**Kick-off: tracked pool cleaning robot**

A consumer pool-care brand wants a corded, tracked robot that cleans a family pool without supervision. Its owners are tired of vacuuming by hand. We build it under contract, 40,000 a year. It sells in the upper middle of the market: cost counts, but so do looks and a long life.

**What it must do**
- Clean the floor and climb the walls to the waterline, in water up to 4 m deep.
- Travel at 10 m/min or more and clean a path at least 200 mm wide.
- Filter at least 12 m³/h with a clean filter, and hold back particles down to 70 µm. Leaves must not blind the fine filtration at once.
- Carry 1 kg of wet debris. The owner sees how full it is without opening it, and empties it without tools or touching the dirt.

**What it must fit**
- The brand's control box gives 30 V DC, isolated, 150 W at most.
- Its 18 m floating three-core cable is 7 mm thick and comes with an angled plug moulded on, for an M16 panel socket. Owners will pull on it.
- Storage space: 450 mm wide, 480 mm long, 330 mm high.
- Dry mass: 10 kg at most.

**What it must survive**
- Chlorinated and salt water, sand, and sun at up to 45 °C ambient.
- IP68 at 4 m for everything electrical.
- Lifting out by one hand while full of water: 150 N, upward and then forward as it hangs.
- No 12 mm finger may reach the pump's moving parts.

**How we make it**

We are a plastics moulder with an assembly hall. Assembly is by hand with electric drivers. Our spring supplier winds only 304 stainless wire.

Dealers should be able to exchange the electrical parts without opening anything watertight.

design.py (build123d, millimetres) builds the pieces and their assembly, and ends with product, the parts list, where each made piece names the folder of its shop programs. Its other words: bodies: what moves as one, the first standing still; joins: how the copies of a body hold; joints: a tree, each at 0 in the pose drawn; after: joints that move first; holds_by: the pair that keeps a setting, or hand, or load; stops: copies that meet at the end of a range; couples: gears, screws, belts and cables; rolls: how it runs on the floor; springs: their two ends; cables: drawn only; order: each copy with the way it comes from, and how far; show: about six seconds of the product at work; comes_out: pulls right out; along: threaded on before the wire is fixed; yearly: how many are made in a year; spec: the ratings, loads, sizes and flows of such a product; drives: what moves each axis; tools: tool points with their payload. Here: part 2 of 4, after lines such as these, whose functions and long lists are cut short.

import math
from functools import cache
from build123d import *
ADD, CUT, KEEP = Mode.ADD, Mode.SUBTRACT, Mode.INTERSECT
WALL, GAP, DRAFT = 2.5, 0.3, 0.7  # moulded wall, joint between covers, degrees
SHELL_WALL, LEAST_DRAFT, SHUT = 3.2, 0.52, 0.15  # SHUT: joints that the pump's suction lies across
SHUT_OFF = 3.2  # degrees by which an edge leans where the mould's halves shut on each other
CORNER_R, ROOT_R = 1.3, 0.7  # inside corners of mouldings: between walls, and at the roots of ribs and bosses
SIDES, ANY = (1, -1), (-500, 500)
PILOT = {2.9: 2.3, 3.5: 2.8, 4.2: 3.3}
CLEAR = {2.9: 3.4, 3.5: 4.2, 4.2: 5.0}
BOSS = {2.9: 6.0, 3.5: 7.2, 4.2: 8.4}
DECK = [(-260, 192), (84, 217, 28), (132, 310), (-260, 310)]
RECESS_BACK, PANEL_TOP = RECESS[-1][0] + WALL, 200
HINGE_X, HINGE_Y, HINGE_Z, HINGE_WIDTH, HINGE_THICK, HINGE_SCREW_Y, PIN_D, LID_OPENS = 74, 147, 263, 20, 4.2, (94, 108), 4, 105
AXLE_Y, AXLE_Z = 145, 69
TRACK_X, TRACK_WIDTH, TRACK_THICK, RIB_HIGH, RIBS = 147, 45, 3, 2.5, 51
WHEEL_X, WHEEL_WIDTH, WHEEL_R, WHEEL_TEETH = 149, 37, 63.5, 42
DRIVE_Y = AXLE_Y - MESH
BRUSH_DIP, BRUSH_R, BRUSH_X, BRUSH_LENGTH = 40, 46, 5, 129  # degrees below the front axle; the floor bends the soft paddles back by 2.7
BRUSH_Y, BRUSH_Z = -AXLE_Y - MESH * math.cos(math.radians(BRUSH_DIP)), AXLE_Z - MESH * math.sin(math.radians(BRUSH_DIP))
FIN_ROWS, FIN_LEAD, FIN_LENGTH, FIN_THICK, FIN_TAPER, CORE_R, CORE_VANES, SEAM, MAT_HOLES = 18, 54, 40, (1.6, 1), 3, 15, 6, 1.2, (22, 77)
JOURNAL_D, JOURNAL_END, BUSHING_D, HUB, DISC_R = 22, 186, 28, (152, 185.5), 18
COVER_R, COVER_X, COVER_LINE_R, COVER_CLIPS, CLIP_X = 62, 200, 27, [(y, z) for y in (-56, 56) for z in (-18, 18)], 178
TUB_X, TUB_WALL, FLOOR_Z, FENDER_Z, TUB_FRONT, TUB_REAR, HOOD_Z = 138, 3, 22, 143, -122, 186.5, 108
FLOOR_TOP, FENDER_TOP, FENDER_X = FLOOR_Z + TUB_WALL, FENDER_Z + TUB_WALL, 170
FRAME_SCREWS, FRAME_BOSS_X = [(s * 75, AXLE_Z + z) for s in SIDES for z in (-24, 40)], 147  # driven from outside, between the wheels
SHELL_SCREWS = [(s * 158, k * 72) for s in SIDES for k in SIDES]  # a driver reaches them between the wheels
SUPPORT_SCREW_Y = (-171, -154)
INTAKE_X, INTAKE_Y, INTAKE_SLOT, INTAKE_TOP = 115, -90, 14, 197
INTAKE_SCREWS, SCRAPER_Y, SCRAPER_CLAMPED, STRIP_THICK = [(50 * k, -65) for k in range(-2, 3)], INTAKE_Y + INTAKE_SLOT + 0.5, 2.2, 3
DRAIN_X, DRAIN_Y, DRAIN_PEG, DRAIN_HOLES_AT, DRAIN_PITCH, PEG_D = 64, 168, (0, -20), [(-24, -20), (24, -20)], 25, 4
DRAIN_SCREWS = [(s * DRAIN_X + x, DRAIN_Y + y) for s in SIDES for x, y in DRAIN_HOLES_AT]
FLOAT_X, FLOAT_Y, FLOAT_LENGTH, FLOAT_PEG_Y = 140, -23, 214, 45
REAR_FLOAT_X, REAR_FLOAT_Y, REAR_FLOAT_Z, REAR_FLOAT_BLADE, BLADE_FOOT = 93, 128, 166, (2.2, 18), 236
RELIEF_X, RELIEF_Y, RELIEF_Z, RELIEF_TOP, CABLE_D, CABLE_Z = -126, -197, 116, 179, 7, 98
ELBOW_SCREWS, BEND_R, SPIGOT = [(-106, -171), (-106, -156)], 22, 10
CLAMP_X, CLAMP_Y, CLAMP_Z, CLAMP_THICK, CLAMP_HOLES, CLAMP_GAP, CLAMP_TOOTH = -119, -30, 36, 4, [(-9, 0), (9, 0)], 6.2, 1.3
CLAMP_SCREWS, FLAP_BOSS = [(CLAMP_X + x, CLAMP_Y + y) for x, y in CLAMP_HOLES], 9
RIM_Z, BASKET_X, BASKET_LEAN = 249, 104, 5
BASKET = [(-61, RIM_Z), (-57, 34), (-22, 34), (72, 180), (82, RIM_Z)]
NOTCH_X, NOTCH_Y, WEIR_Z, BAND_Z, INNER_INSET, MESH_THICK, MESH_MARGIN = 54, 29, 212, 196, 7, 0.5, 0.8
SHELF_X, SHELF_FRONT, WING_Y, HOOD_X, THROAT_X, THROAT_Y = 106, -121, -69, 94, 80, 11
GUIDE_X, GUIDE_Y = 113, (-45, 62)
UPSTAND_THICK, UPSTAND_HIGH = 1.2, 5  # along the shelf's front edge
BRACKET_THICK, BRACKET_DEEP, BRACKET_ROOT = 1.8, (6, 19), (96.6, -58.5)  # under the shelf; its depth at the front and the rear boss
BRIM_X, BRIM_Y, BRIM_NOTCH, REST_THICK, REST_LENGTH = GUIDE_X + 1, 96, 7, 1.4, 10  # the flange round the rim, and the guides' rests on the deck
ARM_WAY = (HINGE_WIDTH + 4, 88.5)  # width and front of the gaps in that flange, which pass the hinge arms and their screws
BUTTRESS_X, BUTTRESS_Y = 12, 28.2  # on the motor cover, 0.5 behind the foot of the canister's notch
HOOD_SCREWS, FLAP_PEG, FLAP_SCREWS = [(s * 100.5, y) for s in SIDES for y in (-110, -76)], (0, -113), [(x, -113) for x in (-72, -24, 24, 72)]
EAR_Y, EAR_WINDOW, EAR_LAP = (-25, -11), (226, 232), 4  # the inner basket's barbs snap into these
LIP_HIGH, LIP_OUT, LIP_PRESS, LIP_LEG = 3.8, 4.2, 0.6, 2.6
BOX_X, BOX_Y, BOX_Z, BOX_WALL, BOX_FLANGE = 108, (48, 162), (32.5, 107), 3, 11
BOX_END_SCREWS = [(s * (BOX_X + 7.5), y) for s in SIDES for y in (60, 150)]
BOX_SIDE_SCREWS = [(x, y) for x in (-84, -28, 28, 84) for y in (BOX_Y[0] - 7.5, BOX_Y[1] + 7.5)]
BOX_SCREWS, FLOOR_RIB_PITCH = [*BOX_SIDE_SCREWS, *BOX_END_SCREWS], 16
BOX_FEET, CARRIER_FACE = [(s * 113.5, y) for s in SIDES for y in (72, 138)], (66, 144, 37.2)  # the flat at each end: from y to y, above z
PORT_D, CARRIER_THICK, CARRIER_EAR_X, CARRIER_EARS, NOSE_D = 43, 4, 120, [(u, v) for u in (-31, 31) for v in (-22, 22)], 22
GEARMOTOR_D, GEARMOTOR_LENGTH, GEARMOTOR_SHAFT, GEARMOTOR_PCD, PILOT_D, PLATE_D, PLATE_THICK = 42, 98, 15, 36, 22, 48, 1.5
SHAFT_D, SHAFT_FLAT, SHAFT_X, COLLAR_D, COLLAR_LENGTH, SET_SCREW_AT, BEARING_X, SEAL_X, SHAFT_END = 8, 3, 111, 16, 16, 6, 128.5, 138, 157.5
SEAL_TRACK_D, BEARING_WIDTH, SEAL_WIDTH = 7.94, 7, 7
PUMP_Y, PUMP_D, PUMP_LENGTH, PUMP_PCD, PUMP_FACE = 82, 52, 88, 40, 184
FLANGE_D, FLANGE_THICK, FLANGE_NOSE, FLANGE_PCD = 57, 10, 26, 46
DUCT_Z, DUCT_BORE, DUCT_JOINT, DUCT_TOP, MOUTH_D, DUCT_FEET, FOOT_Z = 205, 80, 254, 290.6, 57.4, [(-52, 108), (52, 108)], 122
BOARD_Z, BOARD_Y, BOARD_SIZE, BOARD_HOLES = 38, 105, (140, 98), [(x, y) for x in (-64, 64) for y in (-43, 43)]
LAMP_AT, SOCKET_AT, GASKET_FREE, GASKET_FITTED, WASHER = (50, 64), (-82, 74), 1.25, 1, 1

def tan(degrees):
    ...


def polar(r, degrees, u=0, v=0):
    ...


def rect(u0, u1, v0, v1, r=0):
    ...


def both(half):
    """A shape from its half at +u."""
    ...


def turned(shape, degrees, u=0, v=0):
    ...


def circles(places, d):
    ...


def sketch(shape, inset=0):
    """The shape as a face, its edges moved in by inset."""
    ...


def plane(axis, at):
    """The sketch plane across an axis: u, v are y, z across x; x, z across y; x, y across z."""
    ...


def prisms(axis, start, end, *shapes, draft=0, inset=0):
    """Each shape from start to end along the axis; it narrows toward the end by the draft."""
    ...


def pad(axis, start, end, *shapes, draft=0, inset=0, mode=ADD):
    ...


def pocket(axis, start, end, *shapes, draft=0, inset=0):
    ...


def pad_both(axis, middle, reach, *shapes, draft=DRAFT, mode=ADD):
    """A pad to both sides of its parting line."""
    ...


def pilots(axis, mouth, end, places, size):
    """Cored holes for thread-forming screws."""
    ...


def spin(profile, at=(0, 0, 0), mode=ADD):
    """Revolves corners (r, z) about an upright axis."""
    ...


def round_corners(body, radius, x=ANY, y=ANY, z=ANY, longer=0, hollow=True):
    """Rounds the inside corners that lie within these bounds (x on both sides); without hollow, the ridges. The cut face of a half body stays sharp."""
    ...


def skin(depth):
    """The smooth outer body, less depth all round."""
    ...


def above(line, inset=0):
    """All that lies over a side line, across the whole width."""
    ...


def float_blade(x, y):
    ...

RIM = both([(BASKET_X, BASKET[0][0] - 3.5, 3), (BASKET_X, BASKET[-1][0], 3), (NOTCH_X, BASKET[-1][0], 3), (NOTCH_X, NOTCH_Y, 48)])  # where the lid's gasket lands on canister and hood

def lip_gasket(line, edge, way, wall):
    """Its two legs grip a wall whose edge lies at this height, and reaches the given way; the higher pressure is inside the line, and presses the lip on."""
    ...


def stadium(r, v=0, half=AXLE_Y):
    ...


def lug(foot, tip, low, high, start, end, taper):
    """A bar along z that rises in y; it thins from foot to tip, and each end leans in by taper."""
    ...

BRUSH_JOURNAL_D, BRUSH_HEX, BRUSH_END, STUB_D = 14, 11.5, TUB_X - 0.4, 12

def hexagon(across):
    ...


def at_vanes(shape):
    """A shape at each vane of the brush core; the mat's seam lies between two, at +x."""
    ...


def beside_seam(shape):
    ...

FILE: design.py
def make_brush_core():
    length = BRUSH_END - BRUSH_X
    vanes = [c for vane in at_vanes([(9.2, -1.5), (CORE_R + 1.3, -1.5), (CORE_R + 1.3, 1.5), (9.2, 1.5)]) for c in vane]
    with BuildPart() as part:
        pad_both("z", length / 2, length / 2, vanes, (0, 0, 19), *beside_seam([(11.2, 2.7), (14.7, 2.7), (13.6, 8.2), (11.2, 7)]), draft=LEAST_DRAFT)
        pocket("z", 0, length - 14, (0, 0, STUB_D + 0.25), draft=LEAST_DRAFT)
        pocket("z", length, length - 14, hexagon(BRUSH_HEX), draft=0.55)
        pocket("z", 0, 0.6, (0, 0, STUB_D + 1.4), draft=45)
    return part.part


def mat_holes(hand=1):
    return prisms("y", -hand * (CORE_R - 2), -hand * (CORE_R + 3), *((0, z, 3) for z in MAT_HOLES))


@cache
def make_left_brush():
    """A soft mat whose paddles step along a helix. Its two edges hook under the core's lips, so the owner peels it off and zips a new one on from outside; the row at the seam is left bare for the thumb.
    It is moulded rolled up, not flat"""
    root, paddles = CORE_R + 2, []
    for row in range(1, FIN_ROWS):
        for turn in range(-1, 3):
            start = (turn + row / FIN_ROWS) * FIN_LEAD - 15
            low, high = max(start, 0), min(start + FIN_LENGTH, BRUSH_LENGTH)
            paddles += [Rot(0, 0, row * 360 / FIN_ROWS - 90) * lug(*FIN_THICK, root, BRUSH_R, low, high, FIN_TAPER)] if high - low > 10 else []
    with BuildPart() as part:
        pad("z", 0, BRUSH_LENGTH, (0, 0, 2 * (CORE_R + 2.6)))
        add(paddles)
        pocket("z", 0, BRUSH_LENGTH, (0, 0, 2 * CORE_R), *at_vanes(rect(CORE_R - 1, CORE_R + 0.9, -1.3, 1.3)), rect(0, CORE_R + 3, -SEAM / 2, SEAM / 2))
        add(mat_holes(), mode=CUT)
        pad("z", 0, BRUSH_LENGTH, *beside_seam([(16, SEAM / 2), (9.7, SEAM / 2), (9.4, 2.4), (10.6, 4.4), (11.3, 4.4), (11.3, 2.9), (16, 2.9)]))
    return part.part


def make_right_brush():
    with BuildPart() as part:
        add(make_left_brush().mirror(Plane.XZ))
    return part.part


def make_brush_support():
    top = HOOD_Z - TUB_WALL
    plate = [(SUPPORT_SCREW_Y[0] - 7, top), (BRUSH_Y - 11, BRUSH_Z - 11, 10), (BRUSH_Y + 13, BRUSH_Z - 11, 10), (SUPPORT_SCREW_Y[1] + 5, top)]
    with BuildPart() as part:
        pad_both("x", 0, 1.8, plate)
        pad("z", top, top - 13, *((0, y, BOSS[3.5]) for y in SUPPORT_SCREW_Y))
        pad_both("x", 0, 11, rect(plate[0][0], plate[-1][0], top - WALL, top), draft=0.55)
        pad_both("x", 0, BRUSH_X - 0.4, (BRUSH_Y, BRUSH_Z, 15))
        pad_both("x", 0, BRUSH_X + 12, (BRUSH_Y, BRUSH_Z, STUB_D + 0.05), draft=LEAST_DRAFT)
        for s in SIDES:
            pocket("x", 0, s * 20, (BRUSH_Y, BRUSH_Z, 7), draft=-DRAFT)
        add(pilots("z", top, top - 11, [(0, y) for y in SUPPORT_SCREW_Y], 3.5), mode=CUT)
    return part.part


AXLES = [(s * AXLE_Y, AXLE_Z) for s in SIDES]
PLATE_X = TUB_X + TUB_WALL


def frame_bosses(side, play=0):
    """They stand on the chassis, and locate the frame by its cups."""
    return prisms("x", side * TUB_X, side * FRAME_BOSS_X, *circles(FRAME_SCREWS, BOSS[3.5] + 0.3 + 2 * play), draft=DRAFT)


@cache
def make_left_frame():
    """Carries the journals of two wheels; only its rim shows."""
    edge, rim, posts = WHEEL_R + 2.5, TRACK_X - 1, [rect(y - 8.5, y + 8.5, AXLE_Z + z - 6.5, AXLE_Z + z + 6.5, 2.5) for y, z in COVER_CLIPS]
    with BuildPart() as part:
        pad("x", TUB_X, rim, stadium(edge, AXLE_Z), draft=1)
        pocket("x", PLATE_X, TRACK_X, stadium(edge - 2.8, AXLE_Z), draft=-1)
        pad("x", PLATE_X, JOURNAL_END, *circles(AXLES, JOURNAL_D + 2 * (WHEEL_X - PLATE_X) * tan(0.55)), draft=0.55)
        pad("x", PLATE_X, WHEEL_X + WHEEL_WIDTH - 1, *(rect(*run, AXLE_Z + s * 55.8, AXLE_Z + s * 58.8, 1) for s in SIDES for run in ((-105, -80), (-64, 64), (80, 105))), draft=0.55)  # back the track; the shell's screws go in between
        pad("x", PLATE_X, CLIP_X + WALL, *posts, draft=DRAFT)
        round_corners(part, CORNER_R)
        pad("x", PLATE_X, WHEEL_X, *(turned(rect(9, 19, -1.2, 1.2, 0.5), 60 * k, *at) for at in AXLES for k in range(6)), draft=DRAFT)
        pad("x", PLATE_X, PLATE_X + 16, *(rect(y - 1.1, y + 1.1, AXLE_Z - 57, AXLE_Z + 57, 0.5) for y in (-36, 38)), draft=DRAFT)
        pad("x", PLATE_X, rim, *(turned(rect(16, edge - 1.5, -1.2, 1.2, 0.5), 60 * k, *at) for at, ks in zip(AXLES, ((0, 1, 2, 4, 5), (1, 2, 3, 5))) for k in ks), draft=DRAFT)
        pad("x", PLATE_X, rim, (DRIVE_Y, AXLE_Z, NOSE_D + 5.5), (BRUSH_Y, BRUSH_Z, 23.4), draft=DRAFT)
        pad("x", PLATE_X, FRAME_BOSS_X + WALL, *circles(FRAME_SCREWS, BOSS[3.5] + 5.2), draft=DRAFT)
        round_corners(part, ROOT_R, x=(PLATE_X, PLATE_X))
        pad("x", WHEEL_X, HUB[0] - 0.6, *(turned(rect(14.8, 18, -1.1, 1.1), 180 * k, *at) for at in AXLES for k in range(2)))
        for end, foot in ((PLATE_X, AXLE_Z + edge - 1), (SHAFT_END + 4, FENDER_Z - 2.8)):  # shut the chassis' slot over the drive shaft
            pad("x", TUB_X, end, rect(DRIVE_Y - 19.5, DRIVE_Y + 19.5, foot, FENDER_Z - 0.4), draft=0.55)
        add([p.cut(*prisms("x", JOURNAL_END - 2, JOURNAL_END - 11, (*at, BOSS[3.5]), draft=DRAFT)) for at in AXLES for p in prisms("x", TUB_X, JOURNAL_END - WALL, (*at, JOURNAL_D - 4.8), draft=0.55)], mode=CUT)
        slots = [rect(y - 5.3, y + 5.3, AXLE_Z + z - math.copysign(2.2, z), AXLE_Z + z + math.copysign(0.5, z)) for y, z in COVER_CLIPS]
        clips = [*prisms("x", TUB_X, CLIP_X, *posts, inset=2.2, draft=DRAFT), *prisms("x", CLIP_X - 1, CLIP_X + 3, *slots)]
        keys = prisms("x", JOURNAL_END - 3, JOURNAL_END, *((y + s * 6.2, z, 3) for y, z in AXLES for s in SIDES))
        holes = [*pilots("x", JOURNAL_END, JOURNAL_END - 12, AXLES, 3.5), *frame_bosses(1, 0.2), *prisms("x", FRAME_BOSS_X, FRAME_BOSS_X + WALL, *circles(FRAME_SCREWS, CLEAR[3.5]))]
        bores = [*prisms("x", TUB_X, TRACK_X, (BRUSH_Y, BRUSH_Z, 18), draft=-0.55), *prisms("x", TUB_X, TRACK_X, (DRIVE_Y, AXLE_Z, NOSE_D + 0.35), draft=0.55)]
        add([*clips, *keys, *holes, *bores], mode=CUT)
    return part.part


def make_right_frame():
    with BuildPart() as part:
        add(make_left_frame().mirror(Plane.YZ))
    return part.part


def cover_body(depth):
    """The domed oval; z = 0 is its rim."""
    top = COVER_X - COVER_FOOT
    half = [(0, -depth), (COVER_R - depth, -depth), (COVER_R - depth - 0.1, top - 5.2 - depth * 0.93, 5 - depth), (COVER_LINE_R + 5, top - 0.3 - depth, 60), (0, top - depth)]
    with BuildPart() as body:
        pad("x", -AXLE_Y, AXLE_Y, both(half))
        for s in SIDES:
            revolve(Pos(s * AXLE_Y, 0) * (Plane.YZ.rotated((0, 0, 90 + s * 90)) * sketch(half)), Axis((s * AXLE_Y, 0, 0), (0, 0, 1)), 180)
    return body.part


COVER_FOOT = WHEEL_X + WHEEL_WIDTH + 2


def clip_grooves(reach):
    """Their lower flank is a narrow ledge and then a ramp, so that the cover holds but can be prised off."""
    low, high = CLIP_X - COVER_FOOT - 0.1, CLIP_X - COVER_FOOT + WALL + 0.1
    groove = [(0.4, low), (0.85, low), (1.35, low - 0.35), (reach, low - 0.35), (reach, high), (0.4, high)]
    return [p for y, z in COVER_CLIPS for p in prisms("x", y - 6, y + 6, [(z + math.copysign(u, z), v) for u, v in groove])]


def make_side_cover():
    top, tip, seat, ends = COVER_X - COVER_FOOT, CLIP_X - COVER_FOOT - 4, JOURNAL_END + 0.5 - COVER_FOOT, [(y, 0) for y, _ in AXLES]
    with BuildPart() as seats:  # half rings on the retaining discs: the cover is the strut against the track's pull
        pad("z", seat, top - 1, *circles(ends, 2 * DISC_R + 3.2), draft=-LEAST_DRAFT)
        pocket("z", seat, top - 1, *circles(ends, 2 * DISC_R + 0.14), draft=LEAST_DRAFT)
        pad("z", seat, top - 1, rect(-AXLE_Y + 2, AXLE_Y - 2, -30, 30), draft=-LEAST_DRAFT, mode=KEEP)
    with BuildPart() as room:
        add(cover_body(WALL))
        pocket("z", 2, top, *(rect(-AXLE_Y - 30, AXLE_Y + 30, v - 0.7, v + 0.7) for v in (-36, 36)), *(rect(u - 0.7, u + 0.7, -70, 70) for u in (-110, 0, 110)), draft=-DRAFT)
        pocket("z", tip + 3, top, *(rect(y - 5, y + 5, z - 1.2, z + 1.2) for y, z in COVER_CLIPS), draft=-LEAST_DRAFT)
    with BuildPart() as part:
        add(cover_body(0))
        add(room.part, mode=CUT)
        add(seats.part)
        pad("z", tip + 3, 0, *(rect(y - 5, y + 5, z - 1.2, z + 1.2) for y, z in COVER_CLIPS), draft=-LEAST_DRAFT)
        pad("z", tip + 3, tip, *(rect(y - 5, y + 5, z - 1.2, z + 1.2) for y, z in COVER_CLIPS), draft=14)
        add(clip_grooves(4), mode=CUT)
        add(prisms("z", top - 1.1, top + 1, stadium(COVER_LINE_R + 0.5), draft=-10)[0].cut(*prisms("z", top - 1.1, top + 1, stadium(COVER_LINE_R - 0.5), draft=10)), mode=CUT)
    return part.part


# ---- Chassis
SPRUE_AT, HOOD_TIP = (0, 30, FLOOR_Z - 4), (-200.7, 91)
TUB_SIDE = [(TUB_FRONT, FLOOR_Z, 6), (TUB_REAR - 1.5, FLOOR_Z, 6), (TUB_REAR, FENDER_TOP), (RECESS_BACK + 0.4, FENDER_TOP), (RECESS_BACK, HOOD_Z, 1), (-182, HOOD_Z, 8), HOOD_TIP, (HOOD_TIP[0] + 2, HOOD_TIP[1] - 2.2),
            (-180.8, HOOD_Z - TUB_WALL, 5), (-145.5, HOOD_Z - TUB_WALL, 3), (TUB_FRONT - 1.2, 82, 8)]
TUB_ROOM = [(TUB_FRONT + TUB_WALL, FLOOR_TOP, 3), (TUB_REAR - 4.5, FLOOR_TOP, 3), (TUB_REAR - 2.8, 160), (RECESS_BACK + 2.5, 160), (RECESS_BACK + 3.1, 104.2, 1), (TUB_FRONT + 1.8, 83.2, 11)]
CABLE_WINDOW, SLOPE = rect(RELIEF_X - 7.5, RELIEF_X + 16, RECESS_BACK - 2, -126.5, 2), [corner[:2] for corner in TUB_SIDE[-2:]]  # passes the cable's moulded plug
DRAIN_HOLES = [rect(s * DRAIN_X + k * DRAIN_PITCH - 10, s * DRAIN_X + k * DRAIN_PITCH + 10, DRAIN_Y - 7, DRAIN_Y + 7, 3) for s in SIDES for k in (-1, 0, 1)]


def tub_inside(z):
    """x of the side wall's inner face."""
    return TUB_X - 3.4 + (z - FLOOR_TOP) * tan(0.55)


def tub_room():
    return above(TUB_ROOM) & prisms("y", -200, 220, both([(tub_inside(FLOOR_TOP), FLOOR_TOP), (tub_inside(170), 170)]))[0]


def side_holes(side):
    return pilots("x", side * FRAME_BOSS_X, side * (FRAME_BOSS_X - 11.2), FRAME_SCREWS, 3.5)


def shaft_slots():
    """The motor block's noses come down these."""
    return [p for s in SIDES for p in prisms("x", s * 130, s * (SHAFT_END + 2), [(DRIVE_Y - 14.7, AXLE_Z - 14.7, 14), (DRIVE_Y + 14.7, AXLE_Z - 14.7, 14), (DRIVE_Y + 16.5, 160), (DRIVE_Y - 16.5, 160)])]


def saddle():
    """The cable's bend lies on it, so that a pull comes into the chassis and not on the strain relief."""
    r, y, z = BEND_R - CABLE_D / 2 - 0.2, RELIEF_Y + BEND_R, CABLE_Z + BEND_R
    with BuildPart() as rib:
        pad("x", RELIEF_X - 5, RELIEF_X + 5, (y, z, 2 * r), rect(y, RECESS_BACK + 1, z - r, 140))
        add(above([(y - r - 1, RELIEF_Z - 1), (RELIEF_Y + 12.6, RELIEF_Z - 1), (RECESS_BACK + 1, 138), (RECESS_BACK + 1, HOOD_Z - 1), (RECESS_BACK - 6, HOOD_Z - 1), (RECESS_BACK - 6, 90), (y - r - 1, 90)]), mode=KEEP)
        add([p for end in (90, 140) for p in prisms("z", HOOD_Z - 1.4, end, rect(RELIEF_X - 1.5, RELIEF_X + 1.5, -220, -120), draft=DRAFT)], mode=KEEP)
    return rib.part


def make_chassis():
    rib = [(TUB_FRONT + 1, FLOOR_Z + 6), (-125, FLOOR_Z + 6), (-126, 55, 20), (-139.5, 80.5, 20), (-165.5, 94, 20), (-192.5, 96), (-181, HOOD_Z - 1.5), (-144.5, HOOD_Z - 1.5), (TUB_FRONT + 0.3, 82.5)]
    with BuildPart() as ribs:  # behind the brush
        pad("z", FLOOR_Z, HOOD_Z, *(rect(s * x - 0.6, s * x + 0.6, -200, -110, 0.5) for s in SIDES for x in (28, 60, 92)), draft=-LEAST_DRAFT)
        add(above(rib), mode=KEEP)
    with BuildPart() as limit:
        add(skin(SHELL_WALL + SHUT + 0.05))
        pad("z", 0, 131.5, rect(-200, 200, -240, 240))
    with BuildPart() as part:
        pad("x", -TUB_X, TUB_X, TUB_SIDE)
        # Fender and upstand close the skirt from below, so that the pump draws through the intake
        pad("y", RECESS_BACK + 0.4, 200, both([(FENDER_X, FENDER_TOP), (FENDER_X, FENDER_Z + 0.24), (TUB_X + 1.5, FENDER_Z - 0.16)]))
        pad("y", RECESS_BACK + 3, 200, *([(s * (FENDER_X - u), z) for u, z in ((0, FENDER_TOP), (0.2, 165), (2.4, 165), (2.8, FENDER_TOP))] for s in SIDES))
        add(tub_room(), mode=CUT)
        round_corners(part, CORNER_R, longer=4)
        for s in SIDES:  # leaves room for the frames' shutters
            pocket("x", s * TUB_X, s * (TUB_X + 2), rect(DRIVE_Y - 20, DRIVE_Y + 20, FENDER_Z - 3, FENDER_Z - 0.16))
        add(ribs.part.cut(tub_room()))
        pad("z", FLOOR_TOP, FLOOR_TOP + WALL, *(rect(x - 1, x + 1, BASKET[1][0], 40, 0.8) for x in (-60, 60)), rect(-132, 132, 14, 16, 0.8), draft=1)
        pad("z", FLOOR_TOP, BASKET[1][1], *(rect(x - 1, x + 1, BASKET[1][0], BASKET[2][0] + 3, 0.8) for x in (-60, 60)), draft=1)  # the canister stands on these
        pad("z", FLOOR_TOP, FLOOR_Z + FLAP_BOSS, *circles(DRAIN_SCREWS, BOSS[2.9]), draft=1)
        pad("z", FLOOR_TOP, CLAMP_Z, *circles(CLAMP_SCREWS, BOSS[3.5] + 0.3), draft=DRAFT)
        round_corners(part, ROOT_R, x=(0, 133), z=(FLOOR_TOP, HOOD_Z - TUB_WALL), longer=7)
        add(limit.part, mode=KEEP)
        pad("z", FENDER_TOP, FENDER_TOP + 10, *((s * FLOAT_X, FLOAT_Y + k * FLOAT_PEG_Y, PEG_D + 0.4) for s in SIDES for k in SIDES), draft=1)
        pad("z", FLOOR_Z, FLOOR_Z - 4, *((s * DRAIN_X + DRAIN_PEG[0], DRAIN_Y + DRAIN_PEG[1], PEG_D) for s in SIDES), draft=1)
        pad("z", FLOOR_TOP, CLAMP_Z - CLAMP_GAP, *(rect(CLAMP_X - 8, CLAMP_X + 8, CLAMP_Y + s * 1.6, CLAMP_Y + s * 3.2) for s in SIDES), draft=1)  # the clamp's tooth kinks the cable between these
        pad("z", FLOOR_Z, FLOOR_Z - SCRAPER_CLAMPED, *circles(INTAKE_SCREWS, 6.2), draft=1)
        pad("z", FLOOR_Z, SPRUE_AT[2], (*SPRUE_AT[:2], 5), draft=3)
        add([*frame_bosses(1), *frame_bosses(-1)])
        add([*shaft_slots(), *side_holes(1), *side_holes(-1), *pilots("z", FLOOR_Z, FLOOR_Z + FLAP_BOSS, DRAIN_SCREWS, 2.9), *pilots("z", CLAMP_Z, FLOOR_TOP, CLAMP_SCREWS, 3.5)], mode=CUT)
        pocket("z", FLOOR_Z - 3, FLOOR_TOP, rect(1 - INTAKE_X, INTAKE_X - 1, INTAKE_Y - INTAKE_SLOT, INTAKE_Y + INTAKE_SLOT, 7), *DRAIN_HOLES, *circles(BOX_FEET, CLEAR[3.5]), *circles(INTAKE_SCREWS, 3.8))
        pocket("z", FENDER_Z - 1, FENDER_TOP + 1, *circles(SHELL_SCREWS, CLEAR[3.5]))
        pocket("z", HOOD_Z - 3.5, HOOD_Z + 1, *circles([*ELBOW_SCREWS, *((0, y) for y in SUPPORT_SCREW_Y)], CLEAR[3.5]))
        pocket("z", 80, HOOD_Z + 1, rect(-TUB_X - 5, RELIEF_X + 12.5, -215, -178, 4), draft=1)
        pocket("z", 80, HOOD_Z - TUB_WALL, CABLE_WINDOW, inset=-0.9, draft=SHUT_OFF)
        add(saddle())
    return part.part


THROAT = rect(-THROAT_X, THROAT_X, INTAKE_Y - THROAT_Y, INTAKE_Y + THROAT_Y, 5)
INTAKE_WALL, INTAKE_NECK, INTAKE_FOOT = 2.2, INTAKE_TOP - LIP_HIGH - 5, (122.5, -114, INTAKE_SCREWS[0][1] + 5.5)  # foot: half width, front and rear edge
HOOPS, HOOP_Z, HOOP_PITCH, HOOP_HIGH, HOOP_THICK = 7, 42, 24, 8, 2


def crowned(x, front, rear, r):
    """A plan of the duct; its ends fall away from the middle, where the mould's slides meet."""
    return both([(x, front, r), (x + (rear - INTAKE_Y) * tan(DRAFT), INTAKE_Y), (x, rear, r)])


INTAKE_SEAL = crowned(THROAT_X + 1, INTAKE_Y - THROAT_Y - 1, INTAKE_Y + THROAT_Y + 1, 4)


def intake_plan(z):
    """It narrows from the floor's slot to the gasket's line."""
    share = (INTAKE_NECK - z) / (INTAKE_NECK - FLOOR_TOP)
    x, y = THROAT_X + 1 + (INTAKE_X - THROAT_X - 5) * share, THROAT_Y + 1 + 1.6 * share
    return crowned(x, INTAKE_Y - y, INTAKE_Y + y, 4)


def intake_body(grow):
    """It narrows to a straight neck, which carries the gasket."""
    top, out = INTAKE_TOP - LIP_HIGH, LIP_OUT - INTAKE_WALL / 2 + grow
    return Solid.make_loft([(plane("z", z) * sketch(shape, -out - more)).outer_wire() for z, shape, more in ((FLOOR_TOP, intake_plan(FLOOR_TOP), 0), (INTAKE_NECK, INTAKE_SEAL, 0.05), (top, INTAKE_SEAL, 0))], ruled=True)

def intake_cores(grow=0):
    """The pilots of its screws, and the pockets that hollow the bosses toward the wall."""
    pockets = [rect(x - 1.7, x + 1.7, y - 6, y - 3.4, 0.7) for x, y in INTAKE_SCREWS]
    return prisms("z", FLOOR_TOP, FLOOR_TOP + 10 + grow, *circles(INTAKE_SCREWS, PILOT[3.5] + 0.1), *pockets, inset=-grow, draft=LEAST_DRAFT)


def make_intake():
    """Hoop ribs and the foot keep its flat walls from bulging as the filter fills."""
    def wedge(z, half, reach=32):
        return above([(INTAKE_Y + s * k * reach, z + s * (half - abs(k) * reach * tan(LEAST_DRAFT))) for s in SIDES for k in (-1, 0, 1)])

    boss_y, boss, out = INTAKE_SCREWS[0][1], BOSS[3.5] / 2 + 0.3, LIP_OUT + INTAKE_WALL / 2 + HOOP_HIGH
    hoops = [wedge(z, HOOP_THICK / 2) & prisms("z", z - 2, z + 2, intake_plan(z), inset=-out)[0] for z in (HOOP_Z + k * HOOP_PITCH for k in range(HOOPS))]
    with BuildPart() as part:
        pad("z", FLOOR_TOP, FLOOR_TOP + 3, crowned(*INTAKE_FOOT, 14))
        add(wedge(FLOOR_TOP, WALL + 0.2), mode=KEEP)
        pad("y", boss_y - 7, boss_y + boss, *(rect(x - boss, x + boss, FLOOR_TOP + 1, FLOOR_TOP + 12, 1) for x, _ in INTAKE_SCREWS), draft=DRAFT)
        add(intake_cores(), mode=CUT)
        add([intake_body(INTAKE_WALL), *hoops])
        add(intake_body(0), mode=CUT)
    return part.part


def make_intake_gasket():
    return lip_gasket(INTAKE_SEAL, INTAKE_TOP - LIP_HIGH, 1, INTAKE_WALL)


def make_scraper():
    front, top = SCRAPER_Y, FLOOR_Z
    with BuildPart() as part:
        pad("x", -INTAKE_X, INTAKE_X, [(front, top), (front + 18, top), (front + 17.9, top - WALL), (front + 2.8, top - WALL, 1), (front + 2, 3), (front + 0.5, 3)])
        pocket("z", 2, top - 5, *(rect(k * INTAKE_X / 5 - 1.2, k * INTAKE_X / 5 + 1.2, front - 2, front + 5) for k in range(-4, 5)), draft=1)
        pocket("z", top - 3, top, *circles(INTAKE_SCREWS, 6))
    return part.part


STRIP_Y = (INTAKE_SCREWS[0][1] - 6.5, INTAKE_SCREWS[0][1] + 6.5)


def make_scraper_strip():
    """Clamps the scraper's flange until it stops on the chassis' spigots."""
    top = FLOOR_Z - SCRAPER_CLAMPED
    with BuildPart() as part:
        pad("z", top, top - STRIP_THICK - 2.5, rect(1 - INTAKE_X, INTAKE_X - 1, *STRIP_Y, 3), draft=2)
        pocket("z", top - STRIP_THICK, top - STRIP_THICK - 3, rect(1 - INTAKE_X, INTAKE_X - 1, *STRIP_Y, 3), inset=2.2, draft=-2)
        pocket("z", top, top - STRIP_THICK, *circles(INTAKE_SCREWS, 3.8))
    return part.part


FLAP_THICK, FLAP_CLAMPED, DRAIN_FLAP = 1.5, 1.3, rect(-40, 40, -26, 10.5, 4)


def flap_holes(peg, screws):
    return [(*peg, PEG_D - 0.4), *circles(screws, 3)]


def make_drain_flap():
    with BuildPart() as part:
        pad("z", 0, FLAP_THICK, DRAIN_FLAP)
        pocket("z", 0, FLAP_THICK, *flap_holes(DRAIN_PEG, DRAIN_HOLES_AT))
    return part.part


def make_float():
    side = [(-34, 0), (10, 0), (9.7, 8.5, 2), (0, 22, 3), (-16.5, 24, 3), (-17.3, 50, 3), (-32.7, 50, 3)]
    with BuildPart() as part:
        pad("y", -FLOAT_LENGTH / 2, FLOAT_LENGTH / 2, side)
        pad("z", 0, 60, rect(-40, 40, -FLOAT_LENGTH / 2, FLOAT_LENGTH / 2), draft=1.5, mode=KEEP)
        pocket("z", 0, 11, *((0, s * FLOAT_PEG_Y, PEG_D + 0.1) for s in SIDES), draft=1)
    return part.part


def make_rear_float():
    with BuildPart() as part:
        pad("z", 0, 65, [(-30.5, -29.5, 3), (19.5, -29.5, 12), (19.5, 29.5, 12), (-30.5, 29.5, 3)], draft=1)
        pad("z", 65, 84, rect(-7, 17, -22, 22, 5), draft=1)
        pocket("z", BLADE_FOOT - REAR_FLOAT_Z, 90, float_blade(0, 0), inset=0.15, draft=-LEAST_DRAFT)
    return part.part


def make_cable_clamp():
    with BuildPart() as part:
        pad("z", 0, CLAMP_THICK, rect(CLAMP_HOLES[0][0] - 5, CLAMP_HOLES[1][0] + 5, -5, 5, 4), draft=1)
        pad("z", 0, -CLAMP_TOOTH, rect(-4.5, 4.5, -1.1, 1.1), draft=25)
        pocket("z", CLAMP_THICK, 0, *circles(CLAMP_HOLES, CLEAR[3.5]), draft=1)
    return part.part


def elbow_cup(depth):
    r = 11.5 - depth
    return [(0, 91.5 + depth), (r - 2, 91.5 + depth, 8.5 - depth), (r, 103.4, 20), (r + (0.15 if depth else -0.15), RELIEF_Z + depth), (0, RELIEF_Z + depth)]


def elbow_room():
    with BuildPart() as room:
        spin(elbow_cup(WALL), (RELIEF_X, RELIEF_Y, 0))
        pad("z", CABLE_Z - CABLE_D / 2 - 0.2, RELIEF_Z + 2, rect(RELIEF_X - 3.7, RELIEF_X + 3.7, RELIEF_Y, -120), draft=-1)
    return room.part


LUG_X, LUG_Z, LUG_R = 8, (-9, -4.5), 10.5


def elbow_window(reach=10):
    """Takes the lug of the strain relief"""
    return prisms("y", RELIEF_Y + 2, RELIEF_Y + 2 + reach, rect(RELIEF_X - LUG_X, RELIEF_X + LUG_X, *(RELIEF_Z + z for z in LUG_Z)), inset=-0.1, draft=-1)[0]


def under_slope(gap):
    """All that lies this far under the chassis' sloping wall."""
    (y0, z0), (y1, z1) = SLOPE
    drop = gap * math.dist(*SLOPE) / (y1 - y0)
    return above([(y, z0 + (y - y0) * (z1 - z0) / (y1 - y0) - drop) for y in (-240, -100)] + [(-100, 0), (-240, 0)])


def make_elbow():
    """Open along its top, so that a ready-made lead is laid in."""
    top = HOOD_Z - TUB_WALL
    with BuildPart() as shutter:  # closes the chassis' window
        pad("z", top, 75, rect(RELIEF_X - 9.5, RELIEF_X + 18, -151, -125), draft=1)
        add(under_slope(2.4), mode=CUT)
        pad("z", top, 91.8, rect(RELIEF_X - 6.4, RELIEF_X + 6.4, RELIEF_Y + 2, -130), draft=1)  # cable channel
        add(under_slope(SHUT), mode=KEEP)
        pocket("y", -147.6, -140, rect(-150, -100, top - 0.8, top))
    with BuildPart() as part:
        spin(elbow_cup(0), (RELIEF_X, RELIEF_Y, 0))
        add(shutter.part)
        pad("z", top, top - WALL, rect(RELIEF_X, ELBOW_SCREWS[0][0] + 5, ELBOW_SCREWS[0][1] - 5, -148, 3), draft=1)  # ear
        pad("z", top, top - 12, *circles(ELBOW_SCREWS, BOSS[3.5]), draft=DRAFT)
        pad("z", top, top - 11, *(rect(RELIEF_X, x, y - 1.2, y + 1.2) for x, y in ELBOW_SCREWS), draft=DRAFT)
        add([elbow_room(), elbow_window()], mode=CUT)
        round_corners(part, ROOT_R, z=(93, top - WALL))
        add(pilots("z", top, top - 12, ELBOW_SCREWS, 3.5), mode=CUT)
    return part.part


RELIEF_BORE = [(0, 2.5), (5.8, 2.5), (6.4, RELIEF_TOP - RELIEF_Z + 1), (0, RELIEF_TOP - RELIEF_Z + 1)]
RELIEF_NOTCH = [(-3.7, -3.7, 3.6), (3.7, -3.7, 3.6), (3.9, 14), (-3.9, 14)]


def make_strain_relief():
    high = RELIEF_TOP - RELIEF_Z
    with BuildPart() as lug:
        spin([(0, LUG_Z[0]), (8.7, LUG_Z[0]), (LUG_R, LUG_Z[1] - 1.2), (LUG_R, LUG_Z[1]), (0, LUG_Z[1])])
        pad("z", *LUG_Z, rect(-LUG_X, LUG_X, 2, 12), mode=KEEP)
    with BuildPart() as part:
        spin([(0, -SPIGOT), (8.4, -SPIGOT), (9, 1 - SPIGOT), (9.2, 0), (11.6, 0), (11.6, 12, 30), (9.4, high, 1), (0, high)])
        add(lug.part)
        spin(RELIEF_BORE, mode=CUT)
        pocket("z", -SPIGOT, 0, RELIEF_NOTCH)  # for the cable's bend and the chassis' saddle
        pocket("z", 0, 3, (0, 0, CABLE_D + 0.4))
        for s, slots in ((-1, (16, 30, 44)), (1, (23, 37, 51))):
            pocket("y", s * 2.5, s * 14, *(rect(-14, 14, z - 1.7, z + 1.7) for z in slots), draft=-3)
    return part.part


# ---- Filter canister and the stage that nests in it
FRAME_WALL = 2.2


def basket_x(z, inset):
    return BASKET_X - (RIM_Z - z) * tan(BASKET_LEAN) - inset / math.cos(math.radians(BASKET_LEAN))


def basket_line(inset):
    """The side line moved in, running on past the rim."""
    line = [Vector(*c) for c in BASKET]
    line = [line[0] + (line[0] - line[1]) * 0.2, *line[1:-1], line[-1] + (line[-1] - line[-2]) * 0.6]
    corners = [(v.X, v.Y) for v in sketch([(p.X, p.Y) for p in line], inset).vertices()]
    return [min(corners, key=lambda c: math.dist(c, (p.X, p.Y))) for p in line]


def basket_body(inset, top):
    notch = both([(NOTCH_X, 140), (NOTCH_X, NOTCH_Y, 48)])
    with BuildPart() as body:
        pad("y", -100, 120, both([(basket_x(20, inset), 20), (basket_x(top, inset), top)]))
        add(above(basket_line(inset)), mode=KEEP)
        pocket("z", RIM_Z + 10, 60, notch, inset=-inset, draft=-DRAFT)
    return body.part


def panels(inset):
    """Corners of the mesh in the inner faces at +x: side, front and floor."""
    inset += FRAME_WALL
    line = basket_line(inset)

    def at(a, b, z):
        return basket_x(z, inset), line[a][0] + (line[b][0] - line[a][0]) * (z - line[a][1]) / (line[b][1] - line[a][1]), z

    def on_floor(x, y):
        return x, y, line[2][1] + (y - line[2][0]) * (line[3][1] - line[2][1]) / (line[3][0] - line[2][0])

    foot, knee, x, y = line[1][1], line[3][1], NOTCH_X + inset + 2.5, NOTCH_Y - inset - 2.5
    notch = [on_floor(x, line[3][0]), on_floor(x, y + 32), on_floor(x - 32, y)]
    return {"side": [at(0, 1, BAND_Z), at(0, 1, foot), at(2, 3, foot), at(2, 3, knee), at(3, 4, BAND_Z)],
            "front": [at(0, 1, foot), at(0, 1, BAND_Z - 10)], "floor": [at(2, 3, foot), at(2, 3, knee), *notch]}


def basket_windows(inset, which):
    """The windows' prisms, from inside the wall outward."""
    corners, bar = panels(inset), 4.5
    if which == "front":
        half = [(c[0], c[2], 6) for c in corners["front"]]
        return prisms("y", -40, -200, *([(s * c[0], *c[1:]) for c in (*half, (-2, half[-1][1], 6), (-2, half[0][1], 6))] for s in SIDES), inset=bar)
    if which == "floor":
        half = [(c[0], c[2]) for c in corners["floor"]]  # cut level, so that the sloping floor ends in a blunt edge
        return prisms("y", corners["floor"][0][1], 200, *([(s * c[0], c[1]) for c in (*half, (-2, half[-1][1]), (-2, half[0][1]))] for s in SIDES), inset=bar)
    return prisms("x", which * 70, which * 200, [(c[1], c[2], 6) for c in corners["side"]], inset=bar)


def basket_walls(inset, top):
    with BuildPart() as body:
        add(basket_body(inset, top))
        add(basket_body(inset + FRAME_WALL, top + 5), mode=CUT)
        for which in (1, -1, "front", "floor"):
            add(basket_windows(inset, which), mode=CUT)
        add(meshes(inset), mode=CUT)
    return body.part


def basket_rim(outside, inside, low, top):
    return basket_body(outside, top).cut(basket_body(inside, top + 5), *prisms("z", 0, low, rect(-200, 200, -200, 200)))


def weir():
    return prisms("y", -75, -50, both([(HOOD_X - WALL, WEIR_Z, 4), (HOOD_X - WALL + 0.8, RIM_Z + 6)]))[0]


def weir_relief(grow=0):
    """Clears the stub of the inner basket's gate"""
    return prisms("z", WEIR_Z - 4, WEIR_Z + 1, rect(-7, 7, BASKET[0][0] + 2.4, BASKET[0][0] + 5), inset=-grow, draft=-1)[0]


def ear_windows(side):
    return prisms("x", side * 96, side * 200, rect(EAR_Y[0] - 0.5, EAR_Y[1] + 0.5, *EAR_WINDOW, 1))


NECK = both([(HOOD_X - 1.3, INTAKE_TOP), (HOOD_X - 0.8, RIM_Z)])  # the face on which the hood butts


def shelf_brackets():
    """They tie the hood's bosses to the basket's corners, so that neither the pressure nor a lift by the grip folds the shelf."""
    toe, knee = HOOD_SCREWS[:2]
    tip, low = (INTAKE_TOP - deep for deep in BRACKET_DEEP)
    plans = [[(s * (x + k * BRACKET_THICK / 2), y) for k in SIDES for x, y in (toe, knee, BRACKET_ROOT)[::k]] for s in SIDES]
    side = above([(toe[1], SHELF_TOP), (toe[1], tip), (knee[1], low), (0, low), (0, SHELF_TOP)])
    return [rib & side for rib in prisms("z", low, SHELF_TOP, *plans, draft=-LEAST_DRAFT)]


def guide_rests():
    """Webs across the guides: as the filter fills, they hang the canister on the deck, which also carries the lid."""
    plans = [rect(s * (GUIDE_X - REST_THICK), s * GUIDE_X, y - REST_LENGTH / 2, y + REST_LENGTH / 2) for s in SIDES for y in GUIDE_Y]
    return [web & above(DECK, SHUT) for web in prisms("z", BAND_Z + 4, RIM_Z, *plans, draft=-LEAST_DRAFT)]


def make_canister():
    shelf, front, toe = INTAKE_TOP + FRAME_WALL, BASKET[0][0], SHELF_FRONT - SHUT - UPSTAND_THICK
    brim = both([(BRIM_X, WING_Y + 1, 2), (BRIM_X, BRIM_Y, 8), (NOTCH_X - BRIM_NOTCH, BRIM_Y, 4), (NOTCH_X - BRIM_NOTCH, NOTCH_Y + BRIM_NOTCH, RIM[3][2] - BRIM_NOTCH)])
    with BuildPart() as part:
        pad("z", RIM_Z, RIM_Z - FRAME_WALL, brim, draft=1)  # keeps the rim in shape under the lid's gasket
        add(basket_body(1, RIM_Z + 5), mode=CUT)
        pocket("z", RIM_Z, RIM_Z - FRAME_WALL, *(rect(s * HINGE_X - ARM_WAY[0] / 2, s * HINGE_X + ARM_WAY[0] / 2, ARM_WAY[1], HINGE_Y, 3) for s in SIDES), draft=-1)
        pocket("y", WING_Y - 1, front + 2, NECK)
        add(basket_walls(0, RIM_Z))
        pad("z", shelf, INTAKE_TOP, both([(SHELF_X, toe, 8), (SHELF_X, WING_Y, 2), (NECK[0][0], WING_Y), (NECK[0][0], front + 2)]), draft=1)
        pad("z", shelf, shelf + UPSTAND_HIGH, rect(-HOOD_X, HOOD_X, toe, SHELF_FRONT - SHUT), draft=LEAST_DRAFT)  # the pressure shuts the hood's foot against it, so no dirt passes the mesh by
        add(prisms("z", shelf, RIM_Z, rect(-SHELF_X, SHELF_X, front - 0.6, front + 2), draft=0.55)[0] & prisms("y", WING_Y, front + 3, NECK)[0])
        pad("z", INTAKE_TOP, INTAKE_TOP - 10, *circles(HOOD_SCREWS, BOSS[3.5]), draft=DRAFT)
        add([*shelf_brackets(), *guide_rests()])
        pad("z", INTAKE_TOP, shelf - FLAP_BOSS, *circles(FLAP_SCREWS, BOSS[2.9]), draft=1)
        pad("z", shelf, shelf + 4, (*FLAP_PEG, PEG_D), draft=1)
        for s in SIDES:  # guides in the well
            guides = prisms("z", BAND_Z + 4, RIM_Z, *(rect(s * 90, s * GUIDE_X, y - 0.6, y + 0.6) for y in GUIDE_Y), draft=-LEAST_DRAFT)
            add([g.cut(basket_body(1, RIM_Z)) for g in guides])
        add([weir(), weir_relief(), *ear_windows(1), *ear_windows(-1)], mode=CUT)
        add([*pilots("z", shelf, INTAKE_TOP - 10, HOOD_SCREWS, 3.5), *pilots("z", shelf, shelf - FLAP_BOSS, FLAP_SCREWS, 2.9)], mode=CUT)
        pocket("z", INTAKE_TOP, shelf, THROAT)
    return part.part


def ear(side):
    """It lies on the canister's wall, where it covers the window, and its barb reaches 0.8 into that."""
    def at(z, out):
        return side * (basket_x(z, FRAME_WALL) + out), z

    low, catch, top, thick = EAR_WINDOW[0] - EAR_LAP, EAR_WINDOW[1] - GAP, RIM_Z - 5, 2
    blade = [at(WEIR_Z, -GAP), at(low, -0.05), at(catch + EAR_LAP, -0.05), at(top, -0.6), at(top, -0.6 - thick), at(catch + EAR_LAP, -0.05 - thick), at(WEIR_Z, -GAP - thick)]
    width = prisms("z", WEIR_Z, RIM_Z, rect(side * 80, side * BASKET_X, EAR_Y[0] - EAR_LAP, EAR_Y[1] + EAR_LAP), draft=DRAFT)[0]
    return [prisms("y", -60, 60, blade)[0] & width, *prisms("y", *EAR_Y, [at(catch - 5, -0.3), at(catch - 0.6, 0.8), at(catch, 0.8), at(catch, -0.3)])]


def make_inner_basket():
    """The coarse stage. PP floats, so two ears hold it down."""
    foot = BASKET[1][1] + FRAME_WALL
    with BuildPart() as part:
        add(basket_walls(INNER_INSET, WEIR_Z))
        add(basket_rim(FRAME_WALL + GAP, INNER_INSET + 1, WEIR_Z - FRAME_WALL, WEIR_Z))
        pad("z", foot + INNER_INSET - 1, foot, *(rect(x - 1, x + 1, -42, -28) for x in (-55, 55)), draft=1)
        add([*ear(1), *ear(-1)])
    return part.part


def mesh_plane(inset, which, side=1):
    """Where a flat mesh lies in its wall, flush with the inside."""
    corners = [Vector(side * x, y, z) for x, y, z in panels(inset)[which]]
    a, b = corners[:2]
    across = corners[2] - b if which == "side" else Vector(1, 0, 0)
    normal = across.cross(b - a).normalized()
    inward = normal * math.copysign(1, normal.dot(Vector(0, -10, 150) - a))
    flipped = which == "side" and side < 0
    return Plane(Vector(a.X * (which == "side"), a.Y, a.Z) - inward * MESH_THICK * (not flipped), across, -inward if flipped else inward)


def mesh_outline(inset, which):
    flat = [tuple(mesh_plane(inset, which).to_local_coords(Vector(*c)))[:2] for c in panels(inset)[which]]
    return [(*c, 2) for c in (flat if which == "side" else both(flat))]


def make_mesh(inset, which):
    with BuildPart() as part:
        pad("z", 0, MESH_THICK, mesh_outline(inset, which), inset=MESH_MARGIN)
    return part.part


def meshes(inset):
    """They lie on the mould's core, and the frame is moulded over their edges."""
    return [mesh_plane(inset, which, s).location * make_mesh(inset, which) for which, s in (("side", 1), ("side", -1), ("front", 1), ("floor", 1))]


def hood_body(depth):
    foot, back = INTAKE_TOP + FRAME_WALL - depth, BASKET[0][0] - 0.65 + 2 * depth  # it butts on the canister's front wall
    side = [(SHELF_FRONT + depth, foot), (SHELF_FRONT + 1 + depth, RIM_Z - depth, 48 - depth), (back + 0.48, RIM_Z - depth), (back, foot)]
    return above(side) & prisms("y", -140, -40, both([(HOOD_X - depth, foot), (HOOD_X - 1 - depth, RIM_Z + 1)]))[0]


def grip_room():
    return prisms("y", -86.5, -140, rect(-45.5, 45.5, 236, 261.5, 2), draft=-1)[0].cut(hood_body(0))


def make_hood():
    foot = INTAKE_TOP + FRAME_WALL
    with BuildPart() as part:
        pad("z", 232, 264, rect(-48.5, 48.5, -99, -83.5, 2), draft=1)
        add(prisms("y", -86.5, -140, rect(-45.5, 45.5, 227, 261.5, 2), draft=-1), mode=CUT)
        add(hood_body(0))
        pad("z", foot, foot + WALL, *(rect(s * (HOOD_X - 3), s * SHELF_X, HOOD_SCREWS[0][1] - 6, HOOD_SCREWS[1][1] + 6, 2) for s in SIDES), draft=1)
        add(hood_body(FRAME_WALL), mode=CUT)
        pocket("z", foot, foot + WALL, *circles(HOOD_SCREWS, CLEAR[3.5]))
    return part.part


INLET_FLAP = rect(-THROAT_X - 5, THROAT_X + 5, FLAP_PEG[1] - 5, INTAKE_Y + THROAT_Y + 4, 4)


def make_inlet_flap():
    """Fast at its front edge, so that it opens toward the basket"""
    with BuildPart() as part:
        pad("z", 0, FLAP_THICK, INLET_FLAP)
        pocket("z", 0, FLAP_THICK, *flap_holes(FLAP_PEG, FLAP_SCREWS))
    return part.part


# ---- Motor block
BOX_PLAN = rect(-BOX_X, BOX_X, *BOX_Y, 8)
BOX_RIM = rect(-BOX_X - BOX_FLANGE - 1, BOX_X + BOX_FLANGE + 1, BOX_Y[0] - BOX_FLANGE - 0.5, BOX_Y[1] + BOX_FLANGE + 0.5, 10)
BOX_TOP, SEAL_CORD, SEAL_OUT, SEAL_DEPTH = BOX_Z[1] + BOX_WALL, 3, 1.8, 2.3
BOARD_SCREWS, BOARD_PILOT_Z = [(u, BOARD_Y + v) for u, v in BOARD_HOLES], 29.5
CARRIER_SCREWS = [(DRIVE_Y + u, AXLE_Z + v) for u, v in CARRIER_EARS]
DESICCANT_AT, DESICCANT_SIZE = (87.5, 144), (24, 20, 34)


def box_room():
    return prisms("z", BOX_Z[1], BOX_Z[0] + BOX_WALL, BOX_PLAN, inset=2.6, draft=0.6)[0]


def make_motor_box():
    low, top = BOX_Z
    (x, y), (u, v, _) = DESICCANT_AT, DESICCANT_SIZE
    sachet = rect(x - u / 2, x + u / 2, y - v / 2, y + v / 2, 5)
    with BuildPart() as part:
        pad("z", top, low, BOX_PLAN, draft=DRAFT)
        round_corners(part, CORNER_R + 2.2, z=(low, low), hollow=False)
        pad("z", top, top - 4, BOX_RIM, draft=1)
        add(Solid.make_loft([(plane("z", z) * sketch(shape, inset)).outer_wire() for z, shape, inset in ((top - 4, BOX_RIM, 4 * tan(1)), (top - 4.4, BOX_PLAN, 1))], ruled=True))
        round_corners(part, CORNER_R)
        pad("x", -BOX_X, BOX_X, rect(*CARRIER_FACE, top - 1))
        pad("z", top - 4, top - 12, *circles(BOX_SCREWS, BOSS[3.5]), *(rect(u - 0.9, u + 0.9, v, v + math.copysign(9, BOARD_Y - v)) for u, v in BOX_SIDE_SCREWS),
            *(rect(u, u - math.copysign(9, u), v - 0.9, v + 0.9) for u, v in BOX_END_SCREWS), draft=DRAFT)
        pad("z", low, FLOOR_TOP + 0.5, *(rect(k * FLOOR_RIB_PITCH - 1.2, k * FLOOR_RIB_PITCH + 1.2, BOX_Y[0] + 5.3, BOX_Y[1] - 5.3) for k in range(-6, 7)), draft=1)  # at 4 m the floor bulges 0.3
        round_corners(part, ROOT_R, z=(low, low))
        pad("z", CARRIER_FACE[2], FLOOR_TOP, *circles(BOX_FEET, BOSS[3.5] + 0.3), *(rect(u, u - math.copysign(8, u), v - 1.5, v + 1.5) for u, v in BOX_FEET), draft=DRAFT)
        for s in SIDES:
            pad("x", s * (BOX_X - 1), s * CARRIER_EAR_X, *circles(CARRIER_SCREWS, BOSS[3.5] + 0.2), draft=DRAFT)
        round_corners(part, ROOT_R, x=(BOX_X, BOX_X), y=CARRIER_FACE[:2], z=(40, top - 8))
        add(box_room(), mode=CUT)
        round_corners(part, CORNER_R, x=(0, BOX_X - 3), z=(low + BOX_WALL,) * 2, longer=7)
        chamfer(part.faces().sort_by(Axis.Z)[-1].inner_wires()[0].edges(), 0.6)  # leads the cover's spigot in, and clears its root
        pad("z", low + BOX_WALL, BOARD_Z, *circles(BOARD_SCREWS, BOSS[2.9]), draft=DRAFT)
        pad("z", low, BOARD_PILOT_Z - 2, *circles(BOARD_SCREWS, BOSS[2.9] + 0.6), draft=1)  # keep the holes blind
        pad("z", low + BOX_WALL, low + 15, sachet, inset=-1.9, draft=DRAFT)
        pocket("z", low + BOX_WALL, low + 15, sachet, inset=0.3, draft=-DRAFT)
        add(prisms("z", top - SEAL_DEPTH, top, BOX_PLAN, inset=-SEAL_OUT - 1.95)[0].cut(*prisms("z", top - SEAL_DEPTH, top, BOX_PLAN, inset=1.95 - SEAL_OUT)), mode=CUT)
        round_corners(part, ROOT_R, x=(0, BOX_X - 3), z=(low + BOX_WALL,) * 2)
        round_corners(part, ROOT_R, z=(top - SEAL_DEPTH,) * 2)
        add([*pilots("z", top, top - 12, BOX_SCREWS, 3.5), *pilots("z", FLOOR_TOP, FLOOR_TOP + 10.7, BOX_FEET, 3.5), *pilots("z", BOARD_Z, BOARD_PILOT_Z, BOARD_SCREWS, 2.9)], mode=CUT)
        for s in SIDES:
            pocket("x", s * 100, s * (BOX_X + 1), (DRIVE_Y, AXLE_Z, PORT_D))
            add(pilots("x", s * CARRIER_EAR_X, s * (CARRIER_EAR_X - 11.5), CARRIER_SCREWS, 3.5), mode=CUT)
    return part.part


FLANGE_TOP = PUMP_FACE + FLANGE_THICK
FLANGE_SCREWS = [polar(FLANGE_PCD / 2, 90 + 120 * k) for k in range(3)]
PUMP_SCREWS = [polar(PUMP_PCD / 2, 180 * k) for k in range(2)]


def tower_room():
    return [(0, BOX_Z[1] - 5), (FLANGE_D / 2 + 1.25, BOX_Z[1] - 5), (FLANGE_D / 2 + 0.45, PUMP_FACE - 1), (FLANGE_D / 2 + 0.3, PUMP_FACE + 0.5), (FLANGE_D / 2 + 0.2, FLANGE_TOP, ROOT_R), (0, FLANGE_TOP)]


def make_motor_cover():
    seam, head, r = BOX_Z[1], FLANGE_TOP + BOX_WALL, FLANGE_D / 2
    fin = [(r + 2, BOX_TOP), (45.5, BOX_TOP), (44.5, DUCT_Z + 5), (42.9, DUCT_Z + 5), (42.3, DUCT_Z), (42.2, DUCT_Z - GUARD_HIGH), (36, DUCT_Z - GUARD_HIGH), (35.5, head - 4, 1), (r + 2, head - 4)]
    with BuildPart() as fins:  # centre the outlet duct, and carry the guard ring
        pad("y", -2, 2, fin)
        pad("z", BOX_TOP, DUCT_Z + 6, rect(0, 60, -1.6, 1.6, 0.5), draft=LEAST_DRAFT, mode=KEEP)
    with BuildPart() as part:
        pad("z", seam, BOX_TOP, BOX_RIM, draft=1)
        pad("z", seam, seam - 4, BOX_PLAN, inset=2.85, draft=3)
        pocket("z", seam, seam - 4, BOX_PLAN, inset=5, draft=-1)
        pad("z", seam, seam - 12, *(rect(s * (BOX_X - 5.4), s * (BOX_X - 3.1), BOX_Y[0] + 10, BOX_Y[1] - 10) for s in SIDES), draft=DRAFT)
        round_corners(part, ROOT_R, z=(seam, seam))
        spin([(0, BOX_TOP), (r + 4, BOX_TOP), (r + 3, head, 2), (0, head)], (0, PUMP_Y, 0))
        round_corners(part, CORNER_R, z=(BOX_TOP, BOX_TOP))
        add([Pos(0, PUMP_Y) * Rot(0, 0, 45 + 90 * k) * fins.part for k in range(4)])
        # Ribs over the seal keep it squeezed from screw to screw
        pad("z", BOX_TOP, BOX_TOP + 16, *(rect(s * (BOX_X + SEAL_OUT - 1.2), s * (BOX_X + SEAL_OUT + 1.2), BOX_Y[0] + 3, BOX_Y[1] - 3, 1) for s in SIDES), draft=DRAFT)
        pad("z", BOX_TOP, BOX_TOP + 8, *(rect(4 - BOX_X, BOX_X - 4, y - 1.1, y + 1.1, 1) for y in (BOX_Y[0] - SEAL_OUT, BOX_Y[1] + SEAL_OUT)), draft=DRAFT)
        pad("z", BOX_TOP, BOX_TOP + 6, *(rect(-BOX_X - SEAL_OUT, BOX_X + SEAL_OUT, y - 1, y + 1, 0.5) for y in (126, 146)), *(rect(x - 1, x + 1, BOX_Y[0] - SEAL_OUT, BOX_Y[1] + SEAL_OUT, 0.5) for x in (-66, 66)), draft=1)
        pad("z", BOX_TOP, FOOT_Z, *circles(DUCT_FEET, BOSS[3.5] + 0.3), draft=DRAFT)
        pad("z", seam, BOX_TOP + 8, *(rect(s * BUTTRESS_X - 1.1, s * BUTTRESS_X + 1.1, BUTTRESS_Y, BOX_Y[0] - SEAL_OUT, 0.5) for s in SIDES), draft=DRAFT)  # back the canister against the filter's pressure
        round_corners(part, ROOT_R, z=(BOX_TOP, head), longer=4)
        spin(tower_room(), (0, PUMP_Y, 0), mode=CUT)
        pocket("z", FLANGE_TOP, head, (0, PUMP_Y, 33), *((x, PUMP_Y + y, 3.4) for x, y in FLANGE_SCREWS))
        pocket("z", seam, BOX_TOP, *circles(BOX_SCREWS, CLEAR[3.5]), (*LAMP_AT, 8.2), (*SOCKET_AT, 16.2))
        add(pilots("z", FOOT_Z, BOX_TOP + 0.5, DUCT_FEET, 3.5), mode=CUT)
    return part.part


GEARMOTOR_SCREWS = [polar(GEARMOTOR_PCD / 2, 45 + 90 * k) for k in range(4)]

CARRIER_SEAT_D, CARRIER_SEAT = 22.02, (BEARING_X - BOX_X - 0.5, BEARING_X - BOX_X + BEARING_WIDTH + 0.8)  # bored after moulding; the outer ring floats in it


def make_motor_plate():
    """The gearmotor is screwed to it on the dry side. It lies shut in between carrier and box, and the screws' heads key it in the carrier."""
    with BuildPart() as part:
        pad("z", 0, PLATE_THICK, (0, 0, PLATE_D))
        pocket("z", 0, PLATE_THICK, (0, 0, PILOT_D), *circles(GEARMOTOR_SCREWS, 3.2))
    return part.part


def make_carrier():
    """Holds a gearmotor's plate, its 608 bearing and an 8 x 16 x 7 lip seal; z = 0 is the motor's face."""
    (start, end), seal, ear, heads = CARRIER_SEAT, SEAL_X - BOX_X, CARRIER_EAR_X - BOX_X, PLATE_THICK + 2.7
    with BuildPart() as part:
        pad("z", 0, CARRIER_THICK, rect(-38.5, 38.5, -31.5, 31.5, 9.5), draft=1)
        pad("z", 0, ear + WALL, *circles(CARRIER_EARS, 12.8), draft=1)
        pad("z", 0, heads + WALL, *circles(GEARMOTOR_SCREWS, 10.8), draft=1)
        spin([(0, 0), (14, 0), (13.65, seal - 0.2, 1), (NOSE_D / 2, seal - 0.2), (NOSE_D / 2 - 0.08, seal + 6.3), (NOSE_D / 2 - 0.7, seal + 7), (0, seal + 7)])
        spin([(0, -1), (11.5, -1), (11.3, start - 0.8), (CARRIER_SEAT_D / 2, start), (CARRIER_SEAT_D / 2, end), (7, end), (7, seal), (7.97, seal), (7.97, seal + 6.4), (8.5, seal + 7), (0, seal + 7)], mode=CUT)
        spin(rect(25.9, 29.3, -1, 1.95), mode=CUT)
        pocket("z", 0, PLATE_THICK, (0, 0, PLATE_D + 0.2))
        pocket("z", 0, heads, *circles(GEARMOTOR_SCREWS, 5.9), draft=DRAFT)
        pocket("z", 0, ear, *circles(CARRIER_EARS, BOSS[3.5] + 0.6), draft=DRAFT)
        pocket("z", 0, ear + WALL, *circles(CARRIER_EARS, CLEAR[3.5]))
    return part.part


SHAFT_LENGTH, SOCKET_DEPTH, FLAT_START, TAP_DEPTH = SHAFT_END - SHAFT_X, BOX_X + GEARMOTOR_SHAFT - SHAFT_X, WHEEL_X - SHAFT_X - 0.5, 9
SHAFT_SHOULDER_D, SHAFT_SHOULDER = 11, BEARING_X - SHAFT_X


def drilled(d, start, end):
    """Corners of a drilled hole with its 118 degree point."""
    return [(0, start), (d / 2, start), (d / 2, end), (0, end + math.copysign(d / 2 * tan(31), end - start))]
